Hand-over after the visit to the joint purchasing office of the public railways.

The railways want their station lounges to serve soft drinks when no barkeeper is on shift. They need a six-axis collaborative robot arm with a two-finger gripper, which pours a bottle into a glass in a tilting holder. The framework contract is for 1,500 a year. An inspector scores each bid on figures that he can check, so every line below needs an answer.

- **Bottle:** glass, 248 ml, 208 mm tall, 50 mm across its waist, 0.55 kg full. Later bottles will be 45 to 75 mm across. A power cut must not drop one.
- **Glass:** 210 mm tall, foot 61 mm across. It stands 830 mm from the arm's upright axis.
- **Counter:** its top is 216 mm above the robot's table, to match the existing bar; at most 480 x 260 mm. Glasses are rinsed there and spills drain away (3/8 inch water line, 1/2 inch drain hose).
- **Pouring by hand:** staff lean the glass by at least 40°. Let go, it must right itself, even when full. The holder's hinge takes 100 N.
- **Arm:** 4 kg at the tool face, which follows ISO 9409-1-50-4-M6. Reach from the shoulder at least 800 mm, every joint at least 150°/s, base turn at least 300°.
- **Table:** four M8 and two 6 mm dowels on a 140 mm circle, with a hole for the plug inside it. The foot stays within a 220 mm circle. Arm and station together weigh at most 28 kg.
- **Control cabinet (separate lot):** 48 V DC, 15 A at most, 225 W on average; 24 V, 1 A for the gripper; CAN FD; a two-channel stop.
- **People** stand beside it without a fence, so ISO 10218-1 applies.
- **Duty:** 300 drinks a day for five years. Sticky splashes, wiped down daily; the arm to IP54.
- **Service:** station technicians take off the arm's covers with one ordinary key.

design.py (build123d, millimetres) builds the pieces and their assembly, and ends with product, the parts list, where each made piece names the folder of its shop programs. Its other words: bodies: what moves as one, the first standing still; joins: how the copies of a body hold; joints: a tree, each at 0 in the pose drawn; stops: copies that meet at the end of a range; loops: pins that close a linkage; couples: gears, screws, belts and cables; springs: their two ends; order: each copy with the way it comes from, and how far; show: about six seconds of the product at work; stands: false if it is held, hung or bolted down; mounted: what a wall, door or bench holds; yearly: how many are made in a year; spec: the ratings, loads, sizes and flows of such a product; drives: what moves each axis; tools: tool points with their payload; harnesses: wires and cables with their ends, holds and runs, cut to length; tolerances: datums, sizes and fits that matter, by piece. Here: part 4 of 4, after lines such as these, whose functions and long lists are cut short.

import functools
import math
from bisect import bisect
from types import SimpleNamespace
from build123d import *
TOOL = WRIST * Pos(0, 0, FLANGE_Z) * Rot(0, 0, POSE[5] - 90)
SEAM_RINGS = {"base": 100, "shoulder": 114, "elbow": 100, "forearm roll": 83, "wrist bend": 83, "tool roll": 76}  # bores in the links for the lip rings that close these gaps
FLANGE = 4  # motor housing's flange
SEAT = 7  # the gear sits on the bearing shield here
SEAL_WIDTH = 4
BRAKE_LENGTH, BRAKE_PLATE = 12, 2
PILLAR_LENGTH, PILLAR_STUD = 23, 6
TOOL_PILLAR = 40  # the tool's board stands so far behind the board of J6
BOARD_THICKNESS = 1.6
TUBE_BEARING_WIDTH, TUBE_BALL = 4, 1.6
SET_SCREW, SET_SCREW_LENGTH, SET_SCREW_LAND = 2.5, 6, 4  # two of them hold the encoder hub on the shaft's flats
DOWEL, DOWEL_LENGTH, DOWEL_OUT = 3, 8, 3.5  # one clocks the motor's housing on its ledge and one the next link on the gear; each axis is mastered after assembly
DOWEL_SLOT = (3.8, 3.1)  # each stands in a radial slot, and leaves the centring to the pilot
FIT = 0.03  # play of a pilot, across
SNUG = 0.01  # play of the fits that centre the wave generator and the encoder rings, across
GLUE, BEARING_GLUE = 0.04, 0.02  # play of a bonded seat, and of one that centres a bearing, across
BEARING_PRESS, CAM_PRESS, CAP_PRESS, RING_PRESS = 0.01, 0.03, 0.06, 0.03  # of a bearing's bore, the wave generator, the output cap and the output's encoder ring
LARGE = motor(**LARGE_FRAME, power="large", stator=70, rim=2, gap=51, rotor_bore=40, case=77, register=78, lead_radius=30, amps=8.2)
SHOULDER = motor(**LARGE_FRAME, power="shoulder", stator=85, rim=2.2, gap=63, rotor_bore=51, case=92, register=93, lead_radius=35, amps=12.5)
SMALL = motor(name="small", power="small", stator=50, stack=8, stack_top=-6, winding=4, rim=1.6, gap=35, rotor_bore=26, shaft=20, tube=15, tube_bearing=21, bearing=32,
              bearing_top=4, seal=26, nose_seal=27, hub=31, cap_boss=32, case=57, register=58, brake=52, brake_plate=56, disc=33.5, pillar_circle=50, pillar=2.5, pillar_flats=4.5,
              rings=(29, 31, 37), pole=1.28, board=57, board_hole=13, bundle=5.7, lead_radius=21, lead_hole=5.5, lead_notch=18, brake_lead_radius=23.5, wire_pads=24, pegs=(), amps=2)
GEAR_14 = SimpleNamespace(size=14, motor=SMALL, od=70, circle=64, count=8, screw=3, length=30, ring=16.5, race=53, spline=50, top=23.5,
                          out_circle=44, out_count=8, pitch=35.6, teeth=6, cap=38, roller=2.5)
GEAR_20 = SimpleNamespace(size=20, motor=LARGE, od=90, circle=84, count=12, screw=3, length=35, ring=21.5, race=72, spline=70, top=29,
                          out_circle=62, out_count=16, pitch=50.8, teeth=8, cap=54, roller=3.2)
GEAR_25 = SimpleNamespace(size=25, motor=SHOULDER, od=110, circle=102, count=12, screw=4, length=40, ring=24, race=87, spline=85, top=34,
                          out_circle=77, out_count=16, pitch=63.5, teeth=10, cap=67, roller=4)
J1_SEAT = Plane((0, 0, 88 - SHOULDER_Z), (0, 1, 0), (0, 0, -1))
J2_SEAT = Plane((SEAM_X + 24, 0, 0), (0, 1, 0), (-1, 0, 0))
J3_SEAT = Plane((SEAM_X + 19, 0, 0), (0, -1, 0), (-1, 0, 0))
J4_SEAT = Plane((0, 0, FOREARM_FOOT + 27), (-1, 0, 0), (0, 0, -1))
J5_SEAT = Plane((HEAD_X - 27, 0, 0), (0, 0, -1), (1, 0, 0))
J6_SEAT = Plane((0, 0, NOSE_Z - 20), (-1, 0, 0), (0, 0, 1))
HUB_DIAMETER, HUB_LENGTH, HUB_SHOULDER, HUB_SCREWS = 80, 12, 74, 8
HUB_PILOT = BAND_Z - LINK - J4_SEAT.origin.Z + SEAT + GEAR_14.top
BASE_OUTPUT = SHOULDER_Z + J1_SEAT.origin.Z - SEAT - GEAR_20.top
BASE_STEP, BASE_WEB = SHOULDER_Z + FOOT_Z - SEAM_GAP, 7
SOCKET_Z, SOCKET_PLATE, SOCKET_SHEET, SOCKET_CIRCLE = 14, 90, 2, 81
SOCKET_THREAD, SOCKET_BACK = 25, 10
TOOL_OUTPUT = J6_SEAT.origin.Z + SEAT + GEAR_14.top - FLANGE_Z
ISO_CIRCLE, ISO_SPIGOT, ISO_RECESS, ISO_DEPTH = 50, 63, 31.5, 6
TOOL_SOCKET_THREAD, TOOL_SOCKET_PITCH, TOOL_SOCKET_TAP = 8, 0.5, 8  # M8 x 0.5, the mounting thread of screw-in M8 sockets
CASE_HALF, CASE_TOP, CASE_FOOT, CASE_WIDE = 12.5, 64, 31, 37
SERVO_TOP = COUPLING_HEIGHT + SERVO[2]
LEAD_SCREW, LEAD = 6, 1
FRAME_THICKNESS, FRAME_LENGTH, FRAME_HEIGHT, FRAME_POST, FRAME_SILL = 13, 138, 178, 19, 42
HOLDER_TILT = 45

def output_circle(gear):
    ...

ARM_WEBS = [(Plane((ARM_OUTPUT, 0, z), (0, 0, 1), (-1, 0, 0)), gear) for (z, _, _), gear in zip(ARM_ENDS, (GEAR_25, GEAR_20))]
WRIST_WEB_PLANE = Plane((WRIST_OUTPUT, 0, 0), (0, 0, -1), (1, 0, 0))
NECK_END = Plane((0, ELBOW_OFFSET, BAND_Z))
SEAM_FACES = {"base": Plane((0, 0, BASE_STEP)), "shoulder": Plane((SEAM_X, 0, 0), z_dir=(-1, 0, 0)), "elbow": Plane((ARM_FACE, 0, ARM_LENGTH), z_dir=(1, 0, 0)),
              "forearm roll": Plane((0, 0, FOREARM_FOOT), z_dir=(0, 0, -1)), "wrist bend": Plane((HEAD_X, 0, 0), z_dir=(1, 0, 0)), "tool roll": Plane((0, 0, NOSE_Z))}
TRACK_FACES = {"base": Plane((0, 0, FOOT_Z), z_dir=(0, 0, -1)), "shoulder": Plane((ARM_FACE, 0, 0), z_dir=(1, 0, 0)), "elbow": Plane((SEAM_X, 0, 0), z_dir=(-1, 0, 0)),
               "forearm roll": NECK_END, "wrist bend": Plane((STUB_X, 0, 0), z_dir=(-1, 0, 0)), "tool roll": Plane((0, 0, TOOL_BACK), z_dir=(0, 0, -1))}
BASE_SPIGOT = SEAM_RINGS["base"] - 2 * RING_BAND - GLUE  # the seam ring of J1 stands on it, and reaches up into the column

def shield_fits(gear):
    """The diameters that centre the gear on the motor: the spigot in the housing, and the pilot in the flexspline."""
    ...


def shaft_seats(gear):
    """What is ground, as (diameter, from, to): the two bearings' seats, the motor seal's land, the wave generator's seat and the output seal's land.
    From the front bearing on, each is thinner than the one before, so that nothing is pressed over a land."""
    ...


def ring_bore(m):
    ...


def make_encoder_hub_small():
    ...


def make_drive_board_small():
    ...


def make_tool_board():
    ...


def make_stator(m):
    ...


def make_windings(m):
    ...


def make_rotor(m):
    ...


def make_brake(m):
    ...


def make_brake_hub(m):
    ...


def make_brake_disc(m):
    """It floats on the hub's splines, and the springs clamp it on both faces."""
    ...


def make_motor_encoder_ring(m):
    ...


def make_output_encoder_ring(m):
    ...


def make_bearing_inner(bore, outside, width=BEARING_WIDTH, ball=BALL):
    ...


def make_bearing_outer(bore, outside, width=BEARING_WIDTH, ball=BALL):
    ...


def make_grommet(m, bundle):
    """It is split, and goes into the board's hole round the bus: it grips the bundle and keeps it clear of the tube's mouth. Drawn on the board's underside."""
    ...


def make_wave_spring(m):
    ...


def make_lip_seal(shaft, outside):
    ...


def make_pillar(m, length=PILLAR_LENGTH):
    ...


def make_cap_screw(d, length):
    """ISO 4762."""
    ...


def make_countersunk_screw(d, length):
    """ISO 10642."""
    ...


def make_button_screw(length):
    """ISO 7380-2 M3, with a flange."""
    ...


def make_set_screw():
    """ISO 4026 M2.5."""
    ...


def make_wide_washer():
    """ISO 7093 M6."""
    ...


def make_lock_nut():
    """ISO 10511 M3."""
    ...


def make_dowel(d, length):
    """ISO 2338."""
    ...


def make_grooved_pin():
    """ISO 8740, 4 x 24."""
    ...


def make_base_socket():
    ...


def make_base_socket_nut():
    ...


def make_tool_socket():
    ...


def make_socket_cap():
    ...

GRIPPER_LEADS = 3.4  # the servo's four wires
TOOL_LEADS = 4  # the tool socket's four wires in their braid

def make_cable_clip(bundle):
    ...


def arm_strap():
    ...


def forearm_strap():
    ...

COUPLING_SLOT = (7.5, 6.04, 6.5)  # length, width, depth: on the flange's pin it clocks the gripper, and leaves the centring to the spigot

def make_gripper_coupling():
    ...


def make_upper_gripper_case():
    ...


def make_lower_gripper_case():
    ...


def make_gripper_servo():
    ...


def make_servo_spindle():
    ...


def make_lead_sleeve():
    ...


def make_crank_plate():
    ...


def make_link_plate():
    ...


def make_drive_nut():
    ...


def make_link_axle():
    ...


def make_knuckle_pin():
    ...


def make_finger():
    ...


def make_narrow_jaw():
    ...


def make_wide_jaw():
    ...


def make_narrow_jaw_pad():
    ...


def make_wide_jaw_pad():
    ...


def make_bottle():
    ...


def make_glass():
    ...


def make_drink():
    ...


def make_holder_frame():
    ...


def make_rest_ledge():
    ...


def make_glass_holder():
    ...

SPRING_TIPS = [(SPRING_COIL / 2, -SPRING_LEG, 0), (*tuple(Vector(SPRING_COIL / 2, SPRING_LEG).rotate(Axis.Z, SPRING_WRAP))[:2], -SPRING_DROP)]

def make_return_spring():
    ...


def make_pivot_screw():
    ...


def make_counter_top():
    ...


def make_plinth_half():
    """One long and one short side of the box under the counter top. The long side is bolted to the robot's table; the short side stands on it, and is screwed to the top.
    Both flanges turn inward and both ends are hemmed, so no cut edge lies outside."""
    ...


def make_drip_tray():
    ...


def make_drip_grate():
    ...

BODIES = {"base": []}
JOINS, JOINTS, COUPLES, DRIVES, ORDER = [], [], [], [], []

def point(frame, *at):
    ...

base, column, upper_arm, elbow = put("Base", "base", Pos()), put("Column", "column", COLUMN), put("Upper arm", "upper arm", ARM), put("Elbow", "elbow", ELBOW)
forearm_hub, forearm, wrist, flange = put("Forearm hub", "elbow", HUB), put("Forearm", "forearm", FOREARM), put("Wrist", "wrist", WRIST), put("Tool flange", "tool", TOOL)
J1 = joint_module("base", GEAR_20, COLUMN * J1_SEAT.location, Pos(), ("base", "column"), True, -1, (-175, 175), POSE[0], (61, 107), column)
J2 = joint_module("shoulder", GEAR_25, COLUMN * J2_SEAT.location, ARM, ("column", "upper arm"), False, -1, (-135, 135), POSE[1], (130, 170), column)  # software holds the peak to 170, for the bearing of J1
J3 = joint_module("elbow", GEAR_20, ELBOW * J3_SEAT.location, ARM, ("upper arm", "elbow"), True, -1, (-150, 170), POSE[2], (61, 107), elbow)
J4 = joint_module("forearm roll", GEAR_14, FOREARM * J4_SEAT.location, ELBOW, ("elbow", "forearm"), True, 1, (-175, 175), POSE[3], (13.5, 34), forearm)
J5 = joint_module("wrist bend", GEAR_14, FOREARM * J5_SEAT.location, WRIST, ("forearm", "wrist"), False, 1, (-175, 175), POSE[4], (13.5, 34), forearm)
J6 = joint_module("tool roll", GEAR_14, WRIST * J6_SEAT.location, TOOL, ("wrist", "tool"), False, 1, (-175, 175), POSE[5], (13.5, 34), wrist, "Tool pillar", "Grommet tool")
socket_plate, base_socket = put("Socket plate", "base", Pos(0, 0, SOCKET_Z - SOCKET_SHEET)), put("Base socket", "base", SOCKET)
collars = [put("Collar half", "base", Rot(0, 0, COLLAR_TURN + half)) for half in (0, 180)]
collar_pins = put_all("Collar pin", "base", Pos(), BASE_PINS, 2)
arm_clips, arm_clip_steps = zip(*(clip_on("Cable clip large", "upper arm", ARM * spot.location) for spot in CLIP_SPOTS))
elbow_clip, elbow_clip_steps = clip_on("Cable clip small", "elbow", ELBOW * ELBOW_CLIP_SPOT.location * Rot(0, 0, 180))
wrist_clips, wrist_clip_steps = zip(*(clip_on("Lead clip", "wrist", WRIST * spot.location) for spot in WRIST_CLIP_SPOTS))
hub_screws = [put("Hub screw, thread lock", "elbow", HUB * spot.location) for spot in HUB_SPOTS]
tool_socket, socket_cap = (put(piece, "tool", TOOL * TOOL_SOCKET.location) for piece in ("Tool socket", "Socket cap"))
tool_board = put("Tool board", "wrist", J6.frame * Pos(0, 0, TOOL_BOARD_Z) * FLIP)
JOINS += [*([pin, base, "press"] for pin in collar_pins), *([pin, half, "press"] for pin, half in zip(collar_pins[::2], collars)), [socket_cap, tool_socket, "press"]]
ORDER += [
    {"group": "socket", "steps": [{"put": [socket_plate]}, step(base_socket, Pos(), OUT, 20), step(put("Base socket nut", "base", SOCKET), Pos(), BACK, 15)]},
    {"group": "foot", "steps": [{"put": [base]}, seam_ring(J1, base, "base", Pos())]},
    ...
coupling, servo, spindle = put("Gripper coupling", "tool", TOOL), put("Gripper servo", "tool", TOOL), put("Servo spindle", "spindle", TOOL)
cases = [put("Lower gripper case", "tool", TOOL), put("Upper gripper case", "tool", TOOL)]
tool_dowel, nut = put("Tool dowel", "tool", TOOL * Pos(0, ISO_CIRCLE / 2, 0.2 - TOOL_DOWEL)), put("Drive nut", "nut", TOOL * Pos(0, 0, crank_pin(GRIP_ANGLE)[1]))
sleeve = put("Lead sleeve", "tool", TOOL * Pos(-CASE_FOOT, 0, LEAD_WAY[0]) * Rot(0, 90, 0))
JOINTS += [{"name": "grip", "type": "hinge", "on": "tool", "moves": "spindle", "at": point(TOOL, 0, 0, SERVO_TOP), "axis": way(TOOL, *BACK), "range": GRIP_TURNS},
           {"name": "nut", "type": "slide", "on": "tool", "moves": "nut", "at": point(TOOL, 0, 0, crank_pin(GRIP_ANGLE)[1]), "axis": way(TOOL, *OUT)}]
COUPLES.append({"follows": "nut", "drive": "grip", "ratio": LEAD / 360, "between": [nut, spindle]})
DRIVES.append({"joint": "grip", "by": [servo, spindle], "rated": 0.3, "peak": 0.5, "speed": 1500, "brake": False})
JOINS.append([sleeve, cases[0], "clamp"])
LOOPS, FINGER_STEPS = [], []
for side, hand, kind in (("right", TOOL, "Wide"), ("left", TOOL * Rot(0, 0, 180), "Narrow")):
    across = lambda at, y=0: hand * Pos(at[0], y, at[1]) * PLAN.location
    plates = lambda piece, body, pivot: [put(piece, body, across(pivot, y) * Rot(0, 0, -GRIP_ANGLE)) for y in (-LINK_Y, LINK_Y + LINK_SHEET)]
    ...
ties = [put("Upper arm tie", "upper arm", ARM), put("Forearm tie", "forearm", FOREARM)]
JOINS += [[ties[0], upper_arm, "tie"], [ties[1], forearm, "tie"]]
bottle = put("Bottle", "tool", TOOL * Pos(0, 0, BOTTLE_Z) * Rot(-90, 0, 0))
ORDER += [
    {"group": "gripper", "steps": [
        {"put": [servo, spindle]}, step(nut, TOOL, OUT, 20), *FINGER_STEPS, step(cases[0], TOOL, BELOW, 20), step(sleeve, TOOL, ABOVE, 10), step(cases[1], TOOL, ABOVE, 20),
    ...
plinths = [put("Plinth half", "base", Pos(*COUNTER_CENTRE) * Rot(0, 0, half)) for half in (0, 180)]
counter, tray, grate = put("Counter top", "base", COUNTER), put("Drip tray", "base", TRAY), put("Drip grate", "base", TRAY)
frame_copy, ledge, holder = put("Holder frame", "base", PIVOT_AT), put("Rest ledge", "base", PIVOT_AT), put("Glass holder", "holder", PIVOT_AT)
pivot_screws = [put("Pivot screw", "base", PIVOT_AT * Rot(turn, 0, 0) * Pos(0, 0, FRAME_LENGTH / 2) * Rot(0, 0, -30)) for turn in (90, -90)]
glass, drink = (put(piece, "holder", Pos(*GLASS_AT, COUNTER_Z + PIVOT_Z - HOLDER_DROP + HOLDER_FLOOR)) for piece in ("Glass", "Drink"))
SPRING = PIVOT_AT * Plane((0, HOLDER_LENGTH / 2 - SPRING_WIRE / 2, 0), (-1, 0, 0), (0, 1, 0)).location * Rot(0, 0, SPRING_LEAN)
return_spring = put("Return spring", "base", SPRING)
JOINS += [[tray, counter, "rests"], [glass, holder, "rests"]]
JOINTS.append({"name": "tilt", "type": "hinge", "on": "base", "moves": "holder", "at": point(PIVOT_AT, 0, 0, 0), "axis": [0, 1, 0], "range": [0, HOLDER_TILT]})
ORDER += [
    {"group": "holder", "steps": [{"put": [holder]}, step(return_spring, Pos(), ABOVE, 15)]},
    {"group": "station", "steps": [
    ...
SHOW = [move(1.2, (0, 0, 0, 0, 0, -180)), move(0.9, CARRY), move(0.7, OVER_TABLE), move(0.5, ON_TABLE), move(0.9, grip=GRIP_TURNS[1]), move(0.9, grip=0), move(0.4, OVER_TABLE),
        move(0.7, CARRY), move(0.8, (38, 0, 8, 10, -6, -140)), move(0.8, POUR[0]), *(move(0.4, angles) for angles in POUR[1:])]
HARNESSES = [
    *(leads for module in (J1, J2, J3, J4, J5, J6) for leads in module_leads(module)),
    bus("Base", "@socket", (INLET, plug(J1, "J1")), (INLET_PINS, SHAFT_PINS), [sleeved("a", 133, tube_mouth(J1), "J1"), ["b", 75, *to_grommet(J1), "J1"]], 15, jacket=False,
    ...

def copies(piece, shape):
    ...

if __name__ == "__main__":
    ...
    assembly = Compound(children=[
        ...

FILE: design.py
        *copies("Bearing inner ring large", make_bearing_inner(LARGE.shaft, LARGE.bearing)),  # Bearing inner ring large
        *copies("Bearing outer ring large", make_bearing_outer(LARGE.shaft, LARGE.bearing)),  # Bearing outer ring large
        *copies("Tube bearing inner ring large", make_bearing_inner(LARGE.tube, LARGE.tube_bearing, TUBE_BEARING_WIDTH, TUBE_BALL)),  # Tube bearing inner ring large
        *copies("Tube bearing outer ring large", make_bearing_outer(LARGE.tube, LARGE.tube_bearing, TUBE_BEARING_WIDTH, TUBE_BALL)),  # Tube bearing outer ring large
        *copies("Wave spring large", make_wave_spring(LARGE)),  # Wave spring large
        *copies("Pillar large", make_pillar(LARGE)),  # Pillar large
        *copies("Motor seal large", make_lip_seal(LARGE.land, LARGE.seal)),  # Motor seal large
        *copies("Output seal large", make_lip_seal(LARGE.nose_land, LARGE.nose_seal)),  # Output seal large
        *copies("Board screw large, thread lock", make_cap_screw(LARGE.pillar, 6)),  # Board screw large, thread lock
        *copies("Grommet large", make_grommet(LARGE, LARGE.bundle)),  # Grommet large
        *copies("Cable clip large", make_cable_clip(LARGE.bundle)),  # Cable clip large
        *copies("Drive board small", make_drive_board_small()),  # Drive board small
        *copies("Motor stator small", make_stator(SMALL)),  # Motor stator small
        *copies("Motor windings small", make_windings(SMALL)),  # Motor windings small
        *copies("Motor rotor small", make_rotor(SMALL)),  # Motor rotor small
        *copies("Brake small", make_brake(SMALL)),  # Brake small
        *copies("Brake disc small", make_brake_disc(SMALL)),  # Brake disc small
        *copies("Brake hub small", make_brake_hub(SMALL)),  # Brake hub small
        *copies("Encoder hub small", make_encoder_hub_small()),  # Encoder hub small
        *copies("Motor encoder ring small", make_motor_encoder_ring(SMALL)),  # Motor encoder ring small
        *copies("Output encoder ring small", make_output_encoder_ring(SMALL)),  # Output encoder ring small
        *copies("Bearing inner ring small", make_bearing_inner(SMALL.shaft, SMALL.bearing)),  # Bearing inner ring small
        *copies("Bearing outer ring small", make_bearing_outer(SMALL.shaft, SMALL.bearing)),  # Bearing outer ring small
        *copies("Tube bearing inner ring small", make_bearing_inner(SMALL.tube, SMALL.tube_bearing, TUBE_BEARING_WIDTH, TUBE_BALL)),  # Tube bearing inner ring small
        *copies("Tube bearing outer ring small", make_bearing_outer(SMALL.tube, SMALL.tube_bearing, TUBE_BEARING_WIDTH, TUBE_BALL)),  # Tube bearing outer ring small
        *copies("Wave spring small", make_wave_spring(SMALL)),  # Wave spring small
        *copies("Pillar small", make_pillar(SMALL)),  # Pillar small
        *copies("Motor seal small", make_lip_seal(SMALL.land, SMALL.seal)),  # Motor seal small
        *copies("Output seal small", make_lip_seal(SMALL.nose_land, SMALL.nose_seal)),  # Output seal small
        *copies("Board screw small, thread lock", make_cap_screw(SMALL.pillar, 6)),  # Board screw small, thread lock
        *copies("Grommet small", make_grommet(SMALL, SMALL.bundle)),  # Grommet small
        *copies("Grommet tool", make_grommet(SMALL, TOOL_LEADS)),  # Grommet tool
        *copies("Cable clip small", make_cable_clip(SMALL.bundle)),  # Cable clip small
        *copies("Lead clip", make_cable_clip(GRIPPER_LEADS)),  # Lead clip
        *copies("Motor stator shoulder", make_stator(SHOULDER)),  # Motor stator shoulder
        *copies("Motor windings shoulder", make_windings(SHOULDER)),  # Motor windings shoulder
        *copies("Motor rotor shoulder", make_rotor(SHOULDER)),  # Motor rotor shoulder
        *copies("Brake shoulder", make_brake(SHOULDER)),  # Brake shoulder
        *copies("Brake disc shoulder", make_brake_disc(SHOULDER)),  # Brake disc shoulder
        *copies("Brake hub shoulder", make_brake_hub(SHOULDER)),  # Brake hub shoulder
        *copies("Tool board", make_tool_board()),  # Tool board
        *copies("Tool pillar", make_pillar(SMALL, TOOL_PILLAR)),  # Tool pillar
        *copies("Gripper coupling", make_gripper_coupling()),  # Gripper coupling
        *copies("Lower gripper case", make_lower_gripper_case()),  # Lower gripper case
        *copies("Upper gripper case", make_upper_gripper_case()),  # Upper gripper case
        *copies("Gripper servo", make_gripper_servo()),  # Gripper servo
        *copies("Servo spindle", make_servo_spindle()),  # Servo spindle
        *copies("Drive nut", make_drive_nut()),  # Drive nut
        *copies("Crank plate", make_crank_plate()),  # Crank plate
        *copies("Link plate", make_link_plate()),  # Link plate
        *copies("Link axle", make_link_axle()),  # Link axle
        *copies("Knuckle pin", make_knuckle_pin()),  # Knuckle pin
        *copies("Finger", make_finger()),  # Finger
        *copies("Narrow jaw", make_narrow_jaw()),  # Narrow jaw
        *copies("Wide jaw", make_wide_jaw()),  # Wide jaw
        *copies("Narrow jaw pad", make_narrow_jaw_pad()),  # Narrow jaw pad
        *copies("Wide jaw pad", make_wide_jaw_pad()),  # Wide jaw pad
        *copies("Bottle", make_bottle()),  # Bottle
        *copies("Glass", make_glass()),  # Glass
        *copies("Drink", make_drink()),  # Drink
        *copies("Holder frame", make_holder_frame()),  # Holder frame
        *copies("Rest ledge", make_rest_ledge()),  # Rest ledge
        *copies("Glass holder", make_glass_holder()),  # Glass holder
        *copies("Pivot screw", make_pivot_screw()),  # Pivot screw
        *copies("Return spring", make_return_spring()),  # Return spring
        *copies("Counter top", make_counter_top()),  # Counter top
        *copies("Plinth half", make_plinth_half()),  # Plinth half
        *copies("Drip tray", make_drip_tray()),  # Drip tray
        *copies("Drip grate", make_drip_grate()),  # Drip grate
        *copies("Base socket", make_base_socket()),  # Base socket
        *copies("Base socket nut", make_base_socket_nut()),  # Base socket nut
        *copies("Tool socket", make_tool_socket()),  # Tool socket
        *copies("Socket cap", make_socket_cap()),  # Socket cap
        *copies("Upper arm tie", arm_strap()[0]),  # Upper arm tie
        *copies("Forearm tie", forearm_strap()[0]),  # Forearm tie
        *copies("Cover screw, nylon patch", make_cap_screw(3, 10)),  # Cover screw, nylon patch
        *copies("Set screw, thread lock", make_set_screw()),  # Set screw, thread lock
        *copies("Clocking dowel", make_dowel(DOWEL, DOWEL_LENGTH)),  # Clocking dowel
        *copies("Module screw, thread lock", make_cap_screw(2.5, 20)),  # Module screw, thread lock
        *copies("Output screw M3x10, thread lock", make_cap_screw(3, 10)),  # Output screw M3x10, thread lock
        *copies("Output screw M3x12, thread lock", make_cap_screw(3, 12)),  # Output screw M3x12, thread lock
        *copies("Output screw M3x20, thread lock", make_cap_screw(3, 20)),  # Output screw M3x20, thread lock
        *copies("Output screw M4x14, thread lock", make_cap_screw(4, 14)),  # Output screw M4x14, thread lock
        *copies("Hub screw, thread lock", make_countersunk_screw(3, 10)),  # Hub screw, thread lock
        *copies("Coupling screw, thread lock", make_cap_screw(6, 12)),  # Coupling screw, thread lock
        *copies("Frame screw", make_cap_screw(6, 30)),  # Frame screw
        *copies("Frame washer", make_wide_washer()),  # Frame washer
        *copies("Ledge screw", make_cap_screw(3, 16)),  # Ledge screw
        *copies("Knuckle screw, thread lock", make_button_screw(6)),  # Knuckle screw, thread lock
        *copies("Jaw screw", make_button_screw(25)),  # Jaw screw
        *copies("Screw M3x8, nylon patch", make_cap_screw(3, 8)),  # Screw M3x8, nylon patch
        *copies("Plinth screw", make_cap_screw(5, 12)),  # Plinth screw
        *copies("Lock nut", make_lock_nut()),  # Lock nut
        *copies("Collar pin", make_grooved_pin()),  # Collar pin
        *copies("Jaw pin", make_dowel(3, 18)),  # Jaw pin
        *copies("Lead sleeve", make_lead_sleeve()),  # Lead sleeve
        *copies("Tool dowel", make_dowel(6, 14)),  # Tool dowel
        *copies("Crank pin", make_dowel(3, 16)),  # Crank pin
    ])


# ---------------------------------------------------------------- the product
PITCH = {2.5: 0.45, 3: 0.5, 4: 0.7, 5: 0.8, 6: 1, 8: 1.25, 25: 1.5}
WHITE, CASTING, COVER, ALUMINIUM = "#f1f2f5", "aluminium A356", "PC-ABS", "aluminium 6061-T6"

def thread(d, start, end, male=False, pitch=None):
    return {"male": male, "d": d, "pitch": pitch or PITCH[d], "from": list(start), "to": list(end)}


def made(material, finish, *names, **words):
    return {name: {"folder": name.lower().replace(" ", "_"), "material": material, "finish": finish, **words} for name in names}


def bought(name, material, finish, grams, **words):
    return {"bought": name, "material": material, "finish": finish, "grams": grams, **words}


def gear_pieces(gear, torques, grams):
    name = f"strain wave reducer, hat unit {gear.size} with crossed roller bearing and pin hole, 100 to 1, {torques[0]} N m average, {torques[1]} N m peak, wave generator bored {gear.motor.nose} H6"
    top = SEAT + gear.top
    taps = [thread(gear.screw, (x, y, top), (x, y, top - 2 * gear.screw - 1)) for x, y in output_circle(gear)]
    parts = ("Flexspline", "Crossed roller bearing", "Crossed rollers", "Circular spline", "Wave generator")
    return {**{f"{part} {gear.size}": bought(name, "alloy steel", "bright steel", mass, threads=taps * (part == "Circular spline")) for part, mass in zip(parts, grams)},
            **made(ALUMINIUM, "aluminium", *(f"{part} {gear.size}" for part in ("Motor housing", "Bearing shield", "Output cap"))),
            **made("stainless steel 304", "stainless steel", f"Cable tube {gear.size}"),
            **made("alloy steel 42CrMo4", "nickel", f"Rotor shaft {gear.size}"),
            f"Gear screw {gear.size}, thread lock": {"bought": f"ISO4762 M{gear.screw}x{gear.length}"}}


def standoff(m, length, grams):
    threads = [thread(m.pillar, (0, 0, 0), (0, 0, -PILLAR_STUD), True), thread(m.pillar, (0, 0, length), (0, 0, length - 6))]
    return bought(f"male-female hexagon standoff M{m.pillar} x {length} + {PILLAR_STUD}, {m.pillar_flats} across flats, brass, thread lock", "brass", "brass", grams, threads=threads)


def split_grommet(m, bore, grams):
    return bought(f"split cable grommet, bore {bore}, for a hole of {m.board_hole} in {BOARD_THICKNESS} sheet", "rubber EPDM", "black rubber", grams)


def p_clip(bore):
    return bought(f"nylon P-clip {bore}", "PA6", "white plastic", 0.5)


def power_pieces(m, torque, braking, grams):
    drive = f"frameless torque motor {m.stator} x {m.stack}, bore {m.rotor_bore}, {torque} N m at {m.amps} A, 48 V, 3100 rpm"
    brake = f"spring-applied hollow brake {braking} N m, 48 V, bore {m.nose}, {m.brake} x {BRAKE_LENGTH}, floating disc"
    parts = (("Motor stator", drive, "electrical steel", "grey steel"), ("Motor windings", drive, "copper", "copper"), ("Motor rotor", drive, "magnets on steel", "nickel"),
             ("Brake", brake, "mild steel S235", "zinc steel"), ("Brake disc", brake, "steel with linings", "blackened steel"), ("Brake hub", brake, "steel C45", "blackened steel"))
    return {f"{part} {m.power}": bought(*words, mass) for (part, *words), mass in zip(parts, grams)}


def module_pieces(m, bearings, grams):
    steady = f"thin ball bearing {bearings[1]} ZZ, {m.tube} x {m.tube_bearing} x {TUBE_BEARING_WIDTH}"
    pieces = {
        "Motor encoder ring": bought(f"ring magnet {m.rings[1]} x {m.rings[2]}, 20 poles on its face, anisotropic, Br 0.9 T", "bonded NdFeB", "black plastic", grams[0]),
        "Output encoder ring": bought(f"nonius encoder disc {m.rings[0]}, bore {ring_bore(m):g} H6, 32 pole pairs of {m.pole} mm, absolute 18 bit", "steel, bonded ferrite", "dark grey plastic", grams[1]),
        "Bearing inner ring": {"bought": f"BEARING {bearings[0]}"},
        "Bearing outer ring": {"bought": f"BEARING {bearings[0]}"},
        "Tube bearing inner ring": bought(steady, "bearing steel 100Cr6", "bright steel", grams[2]),
        "Tube bearing outer ring": bought(steady, "bearing steel 100Cr6", "bright steel", grams[3]),
        "Wave spring": bought(f"wave spring washer for a bearing bore of {m.bearing}, 0.4 thick, 3 high free, 50 N", "spring steel", "bright steel", 0.8, flexible=True),
        "Motor seal": bought(f"radial shaft seal {m.shaft} x {m.seal} x {SEAL_WIDTH}", "rubber NBR", "black rubber", 2),
        "Output seal": bought(f"radial shaft seal {m.nose} x {m.nose_seal} x {SEAL_WIDTH}", "rubber NBR", "black rubber", 2),
        "Pillar": standoff(m, PILLAR_LENGTH, grams[4]),
        "Grommet": split_grommet(m, m.bundle, grams[5]),
        "Cable clip": p_clip(m.bundle),
    }
    return {**{f"{piece} {m.name}": words for piece, words in pieces.items()}, **made("FR4", "green plastic", f"Drive board {m.name}"),
            **made("free-cutting steel 11SMnPb30", "blackened steel", f"Encoder hub {m.name}"),
            f"Board screw {m.name}, thread lock": {"bought": f"ISO4762 M{m.pillar}x6"}}


def bands(*fits, plane=Plane.XY):
    """Fits about a plane's z, as (diameter, z, band)."""
    return [{"at": point(plane.location, d / 2, 0, z), "size": band} for d, z, band in fits]


def slot_sides(circle, plane, z):
    return [{"at": point(plane.location, side * DOWEL_SLOT[1] / 2, circle / 2, z), "place": 0.035} for side in (1, -1)]


def pilot_band(plane, gear):
    """What locates a link on a gear's output: its pilot and its dowel's slot."""
    return [*bands((gear.spline + FIT, -1.2, "H7"), plane=plane), *slot_sides(gear.out_circle, plane, 2)]


def ring_bands(seats=(), tracks=()):
    """The bores in which seam rings sit, and those in which their lips run."""
    bore = lambda faces, joint: bands((SEAM_RINGS[joint], -2, "H9"), plane=faces[joint])[0]
    return [*(bore(SEAM_FACES, joint) for joint in seats), *({**bore(TRACK_FACES, joint), "ra": 1.6} for joint in tracks)]


def seats_held(*seats, more=()):
    """A link is measured from its first ledge and register; each register is H7."""
    registers = [{**bands((gear.motor.register, -3, "H7"), plane=seat)[0], "ra": 1.6} for seat, gear in seats]
    return {"general": "ISO 2768-mK", "datums": [point(seats[0][0].location, seats[0][1].circle / 2, 0, 0), registers[0]["at"]], "features": [*registers, *more]}


def turned_fits(*fits, more=()):
    return {"general": "ISO 2768-fH", "features": [*bands(*fits), *more]}


def module_fits(gear):
    """The fits of a module's turned pieces. The seals' lands are plunge ground, without lead."""
    m, top, (spigot, pilot_diameter) = gear.motor, SEAT + gear.top, shield_fits(gear)
    seats = [(d, (low + high) / 2) for d, low, high in shaft_seats(gear)]
    fits = {"Motor housing": [(m.register - FIT, -3, "h7"), (m.stator + GLUE, m.stack_top - 2, "H6"), (m.bearing + SNUG, m.back + 3, "JS6")],
            "Bearing shield": [(spigot, FLANGE - 1, "js6"), (pilot_diameter, SEAT + 0.6, "js6"), (m.bearing, m.bearing_top - 3, "H6")],
            "Rotor shaft": [*((*seats[k], "js6") for k in (0, 1, 3)), (m.nose - SNUG, m.hub_face, "js6")],
            "Output cap": [(gear.cap + CAP_PRESS, top - 1.6, "js6"), (m.tube, top + 5, "H6")],
            "Cable tube": [(m.tube - SNUG, m.tube_bearing_z + 2, "js6"), (ring_bore(m) + RING_PRESS, m.ring_z + 1, "js6")]}
    more = {"Motor housing": slot_sides(gear.circle, Plane.XY, FLANGE / 2), "Rotor shaft": [{**bands((*seats[k], "h8"))[0], "ra": 0.4} for k in (2, 4)]}
    return {f"{piece} {gear.size}": turned_fits(*rows, more=more.get(piece, ())) for piece, rows in fits.items()}


def iso_face(radius, clocking, *fits):
    """A piece with a face to ISO 9409-1. clocking: the bands of its pin hole or slot, and any others."""
    return {"general": "ISO 2768-fH", "datums": [[20, 0, 0], [radius, 0, -3]], "features": [*clocking, *bands(*fits)]}


BASE_PILOT = pilot_band(Plane((0, 0, BASE_OUTPUT), (-1, 0, 0), (0, 0, -1)), GEAR_20)
SERVO_NAME = "brushless servo gear motor 36 x 20 x 30 with encoder and driver, 24 V, RS-485, 0.3 N m, 250 rpm, M6 spindle"
GLASS_NAME = "wheat beer glass 0.4 l with orange soda"
TRAY_NAME = "drop-in stainless drip tray 280 x 156 with grate, 1/2 inch drain and glass rinser with its valve, 3/8 inch inlet"

product = {
    "name": "Drink pouring six-axis collaborative robot arm with two-finger gripper",
    "yearly": 1500,
    "pieces": {
        **made(CASTING, WHITE + " paint", "Column", "Upper arm", "Elbow", "Forearm", "Wrist"),
        **made(COVER, WHITE + " plastic", "Shoulder cover", "Upper arm cover", "Elbow cover", "Forearm cap", "Wrist cap", "Wrist side cover"),
        **made(CASTING, "black paint", "Base"),
        **made("ABS", "#e6dfd8 plastic", "Collar half"),
        **made("silicone", "#7fb2d4 plastic", "Blue band"),
        **made("silicone", "#d4d5d8 plastic", *(f"{link} gasket" for link in ("Shoulder", "Upper arm", "Elbow", "Forearm", "Wrist cap", "Wrist side"))),
        **made("rubber NBR", "black rubber", *(f"Seam ring {bore}" for bore in SEAM_RINGS.values())),
        **made("FR4", "green plastic", "Tool board"),
        **made("stainless spring steel 301", "stainless steel", "Return spring"),
        **made("aluminium 5052-H32", "aluminium", "Socket plate"),
        **made(ALUMINIUM, "aluminium", "Forearm hub", "Tool flange", "Upper gripper case", "Lower gripper case", "Rest ledge"),
        **made(ALUMINIUM, "black anodised", "Gripper coupling", "Finger"),
        **made("structural steel S355", "blackened steel", "Crank plate", "Link plate"),
        **made("phosphor bronze", "bronze", "Drive nut"),
        **made("stainless steel 303", "stainless steel", "Link axle", "Knuckle pin"),
        **made("stainless steel 303", "stainless steel", "Pivot screw", threads=[thread(8, (0, 0, -3), (0, 0, 1 - FRAME_POST), True)]),
        **made(ALUMINIUM, "aluminium", "Holder frame", threads=[thread(8, (0, s * FRAME_LENGTH / 2, 0), (0, s * (FRAME_LENGTH / 2 - FRAME_POST), 0)) for s in (1, -1)]),
        **made("PA12", "#b3b4b8 plastic", "Narrow jaw", "Wide jaw"),
        **made("rubber NBR", "black rubber", "Narrow jaw pad", "Wide jaw pad"),
        **made("acetal (POM)", "#17171a plastic", "Glass holder"),
        **made("phenolic laminate", WHITE + " plastic", "Counter top"),
        **made("steel DC01", WHITE + " paint", "Plinth half"),
        **gear_pieces(GEAR_14, (14, 36), (45, 135, 15, 165, 30)),
        **gear_pieces(GEAR_20, (64, 107), (75, 270, 30, 350, 70)),
        **gear_pieces(GEAR_25, (140, 204), (110, 460, 55, 540, 140)),
        **power_pieces(SHOULDER, 1.9, 1.5, (228, 148, 150, 215, 14, 11)),
        **power_pieces(LARGE, 1.25, 1, (161, 110, 113, 215, 14, 11)),  # 1 N m is 101 N m at the joint, within the size 20 gear's peak
        **power_pieces(SMALL, 0.25, 0.3, (40, 43, 33, 105, 6, 9)),
        **module_pieces(LARGE, (6805, 6704), (13, 8, 2.4, 3.4, 5.2, 1.3)),
        **module_pieces(SMALL, (6804, 6702), (9, 6, 1.4, 2, 3.4, 0.7)),
        "Grommet tool": split_grommet(SMALL, TOOL_LEADS, 0.7),
        "Lead clip": p_clip(GRIPPER_LEADS),
        "Tool pillar": standoff(SMALL, TOOL_PILLAR, 5.9),
        "Cover screw, nylon patch": {"bought": "ISO4762 M3x10"},
        "Set screw, thread lock": {"bought": f"ISO4026 M{SET_SCREW}x{SET_SCREW_LENGTH}"},
        "Clocking dowel": {"bought": f"ISO2338 {DOWEL}x{DOWEL_LENGTH}"},
        "Module screw, thread lock": {"bought": "ISO4762 M2.5x20"},
        **{f"Output screw {size}, thread lock": {"bought": "ISO4762 " + size} for size in ("M3x10", "M3x12", "M3x20", "M4x14")},
        "Hub screw, thread lock": {"bought": "ISO10642 M3x10"},
        "Coupling screw, thread lock": {"bought": "ISO4762 M6x12"},
        "Frame screw": {"bought": "ISO4762 M6x30"},
        "Frame washer": bought("wide washer 6.4 x 18 x 1.6", "stainless steel", "stainless steel", 2.8),
        "Ledge screw": {"bought": "ISO4762 M3x16"},
        "Knuckle screw, thread lock": bought("flanged button head screw M3 x 6", "stainless steel", "stainless steel", 0.7, threads=[thread(3, (0, 0, 0), (0, 0, -6), True)]),
        "Jaw screw": bought("flanged button head screw M3 x 25", "stainless steel", "stainless steel", 1.6, threads=[thread(3, (0, 0, 0), (0, 0, -25), True)]),
        "Screw M3x8, nylon patch": {"bought": "ISO4762 M3x8"},
        "Plinth screw": {"bought": "ISO4762 M5x12"},
        "Lock nut": {"bought": "ISO10511 M3"},
        "Collar pin": bought("grooved pin 4 x 24, three grooves over its length", "stainless steel", "stainless steel", 2.3),
        "Jaw pin": {"bought": "ISO2338 3x18"},
        "Lead sleeve": bought("silicone sleeve 3.4 x 5.4, 14 long", "silicone", "#dcdcd8 plastic", 0.2),
        "Tool dowel": {"bought": "ISO2338 6x14"},
        "Crank pin": {"bought": "ISO2338 3x16"},
        "Base socket": bought("circular connector M23, 12 pins, panel, rear mount, potted leads, 160 V, 7.5 A a pin", "brass", "nickel", 45, threads=[thread(SOCKET_THREAD, (0, 0, 0), (0, 0, 6), True)]),
        "Base socket nut": bought("panel nut M25 x 1.5", "brass", "nickel", 5.5, threads=[thread(SOCKET_THREAD, (0, 0, SOCKET_SHEET), (0, 0, SOCKET_SHEET + 3.5))]),
        "Tool socket": bought("circular connector M8 A, 4 pins, screw-in, mounting thread M8 x 0.5, 60 V, 4 A", "brass", "nickel", 5,
                              threads=[thread(TOOL_SOCKET_THREAD, (0, 0, 0), (0, 0, -6), True, TOOL_SOCKET_PITCH)]),
        "Socket cap": bought("push-on sealing cap for an M8 socket", "silicone", "#dcdcd8 plastic", 0.4),
        "Upper arm tie": bought("releasable cable tie 368 x 4.8", "PA6", "#dcdcd8 plastic", 2.2, flexible=True),
        "Forearm tie": bought("cable tie 290 x 3.6", "PA6", "#dcdcd8 plastic", 1.3, flexible=True),
        "Gripper servo": bought(SERVO_NAME, "aluminium, steel, copper", "black plastic", 70),
        "Servo spindle": bought(SERVO_NAME, "stainless steel", "stainless steel", 7, threads=[thread(LEAD_SCREW, (0, 0, SERVO_TOP), (0, 0, CASE_TOP - 3), True)]),
        "Drip tray": bought(TRAY_NAME, "stainless steel 304", "stainless steel", 620),
        "Drip grate": bought(TRAY_NAME, "stainless steel 304", "stainless steel", 190),
        "Bottle": bought("glass soda bottle 248 ml", "glass", "clear", 300, prop=True),
        "Glass": bought(GLASS_NAME, "glass", "clear", 220, prop=True),
        "Drink": bought(GLASS_NAME, "water", "#e8c40c plastic", 248, prop=True),
    },
    "bodies": BODIES,
    "joins": JOINS,
    "joints": JOINTS,
    "couples": COUPLES,
    "loops": LOOPS,
    "springs": [{"copy": return_spring, "from": ["base", point(SPRING, *SPRING_TIPS[0])], "to": ["holder", point(SPRING, *SPRING_TIPS[1])]}],
    "stops": [{"joint": "tilt", "at": at, "between": [holder, ledge]} for at in (0, HOLDER_TILT)],
    "drives": DRIVES,
    "tools": [{"on": flange, "at": point(TOOL, 0, 0, 0), "payload_kg": 4}],
    "tolerances": {
        "Base": {"general": "ISO 2768-mK", "datums": [[GEAR_20.out_circle / 2, 0, BASE_OUTPUT], BASE_PILOT[0]["at"]], "features": [*BASE_PILOT, *bands((BASE_SPIGOT, BASE_STEP - 2, "h9"))]},
        "Column": seats_held((J1_SEAT, GEAR_20), (J2_SEAT, GEAR_25), more=ring_bands(["shoulder"], ["base"])),
        "Upper arm": {"general": "ISO 2768-mK", "features": [*(band for plane, gear in ARM_WEBS for band in pilot_band(plane, gear)), *ring_bands(["elbow"], ["shoulder"])]},
        "Elbow": seats_held((J3_SEAT, GEAR_20), more=[*bands((HUB_DIAMETER, -10, "H7"), plane=NECK_END), *ring_bands(tracks=["elbow", "forearm roll"])]),
        "Forearm hub": turned_fits((HUB_DIAMETER - FIT, -10, "h7"), more=pilot_band(Plane((0, 0, -HUB_PILOT), (-1, 0, 0), (0, 0, -1)), GEAR_14)),
        "Forearm": seats_held((J4_SEAT, GEAR_14), (J5_SEAT, GEAR_14), more=ring_bands(["forearm roll", "wrist bend"])),
        "Wrist": seats_held((J6_SEAT, GEAR_14), more=[*pilot_band(WRIST_WEB_PLANE, GEAR_14), *ring_bands(["tool roll"], ["wrist bend"])]),
        **{piece: held for gear in (GEAR_14, GEAR_20, GEAR_25) for piece, held in module_fits(gear).items()},
        **{f"Encoder hub {m.name}": turned_fits((m.nose, m.hub_face, "H6"), (m.tube_bearing + BEARING_GLUE, m.tube_bearing_z + 2, "JS6")) for m in (LARGE, SMALL)},
        "Tool flange": iso_face(ISO_SPIGOT / 2, [{"at": [0, ISO_CIRCLE / 2, -4], "size": "H7", "position": 0.02}, *pilot_band(Plane.XY.offset(TOOL_OUTPUT), GEAR_14), *ring_bands(tracks=["tool roll"])],
                                (ISO_SPIGOT, -3, "h8"), (ISO_RECESS, -3, "H7")),
        "Gripper coupling": iso_face((ISO_SPIGOT + FIT) / 2, [{"at": [side * COUPLING_SLOT[1] / 2, ISO_CIRCLE / 2, 3], "place": 0.015} for side in (1, -1)], (ISO_SPIGOT + FIT, -3, "H7")),
    },
    "order": ORDER,
    "harnesses": HARNESSES,
    "show": SHOW,
    "stands": False,
    "mounted": [base, *plinths],  # both are bolted to one table
    "spec": {"grams": 24200, "volts": 48, "watts": 225, "mates": [[flange, "PCD 50"], [base, "PCD 140"]],
             "loads": [{"on": flange, "newtons": 40, "way": [0, 0, -1], "at": point(TOOL, 0, 0, 0)}, {"joint": "tilt", "newtons": 100}]},
}
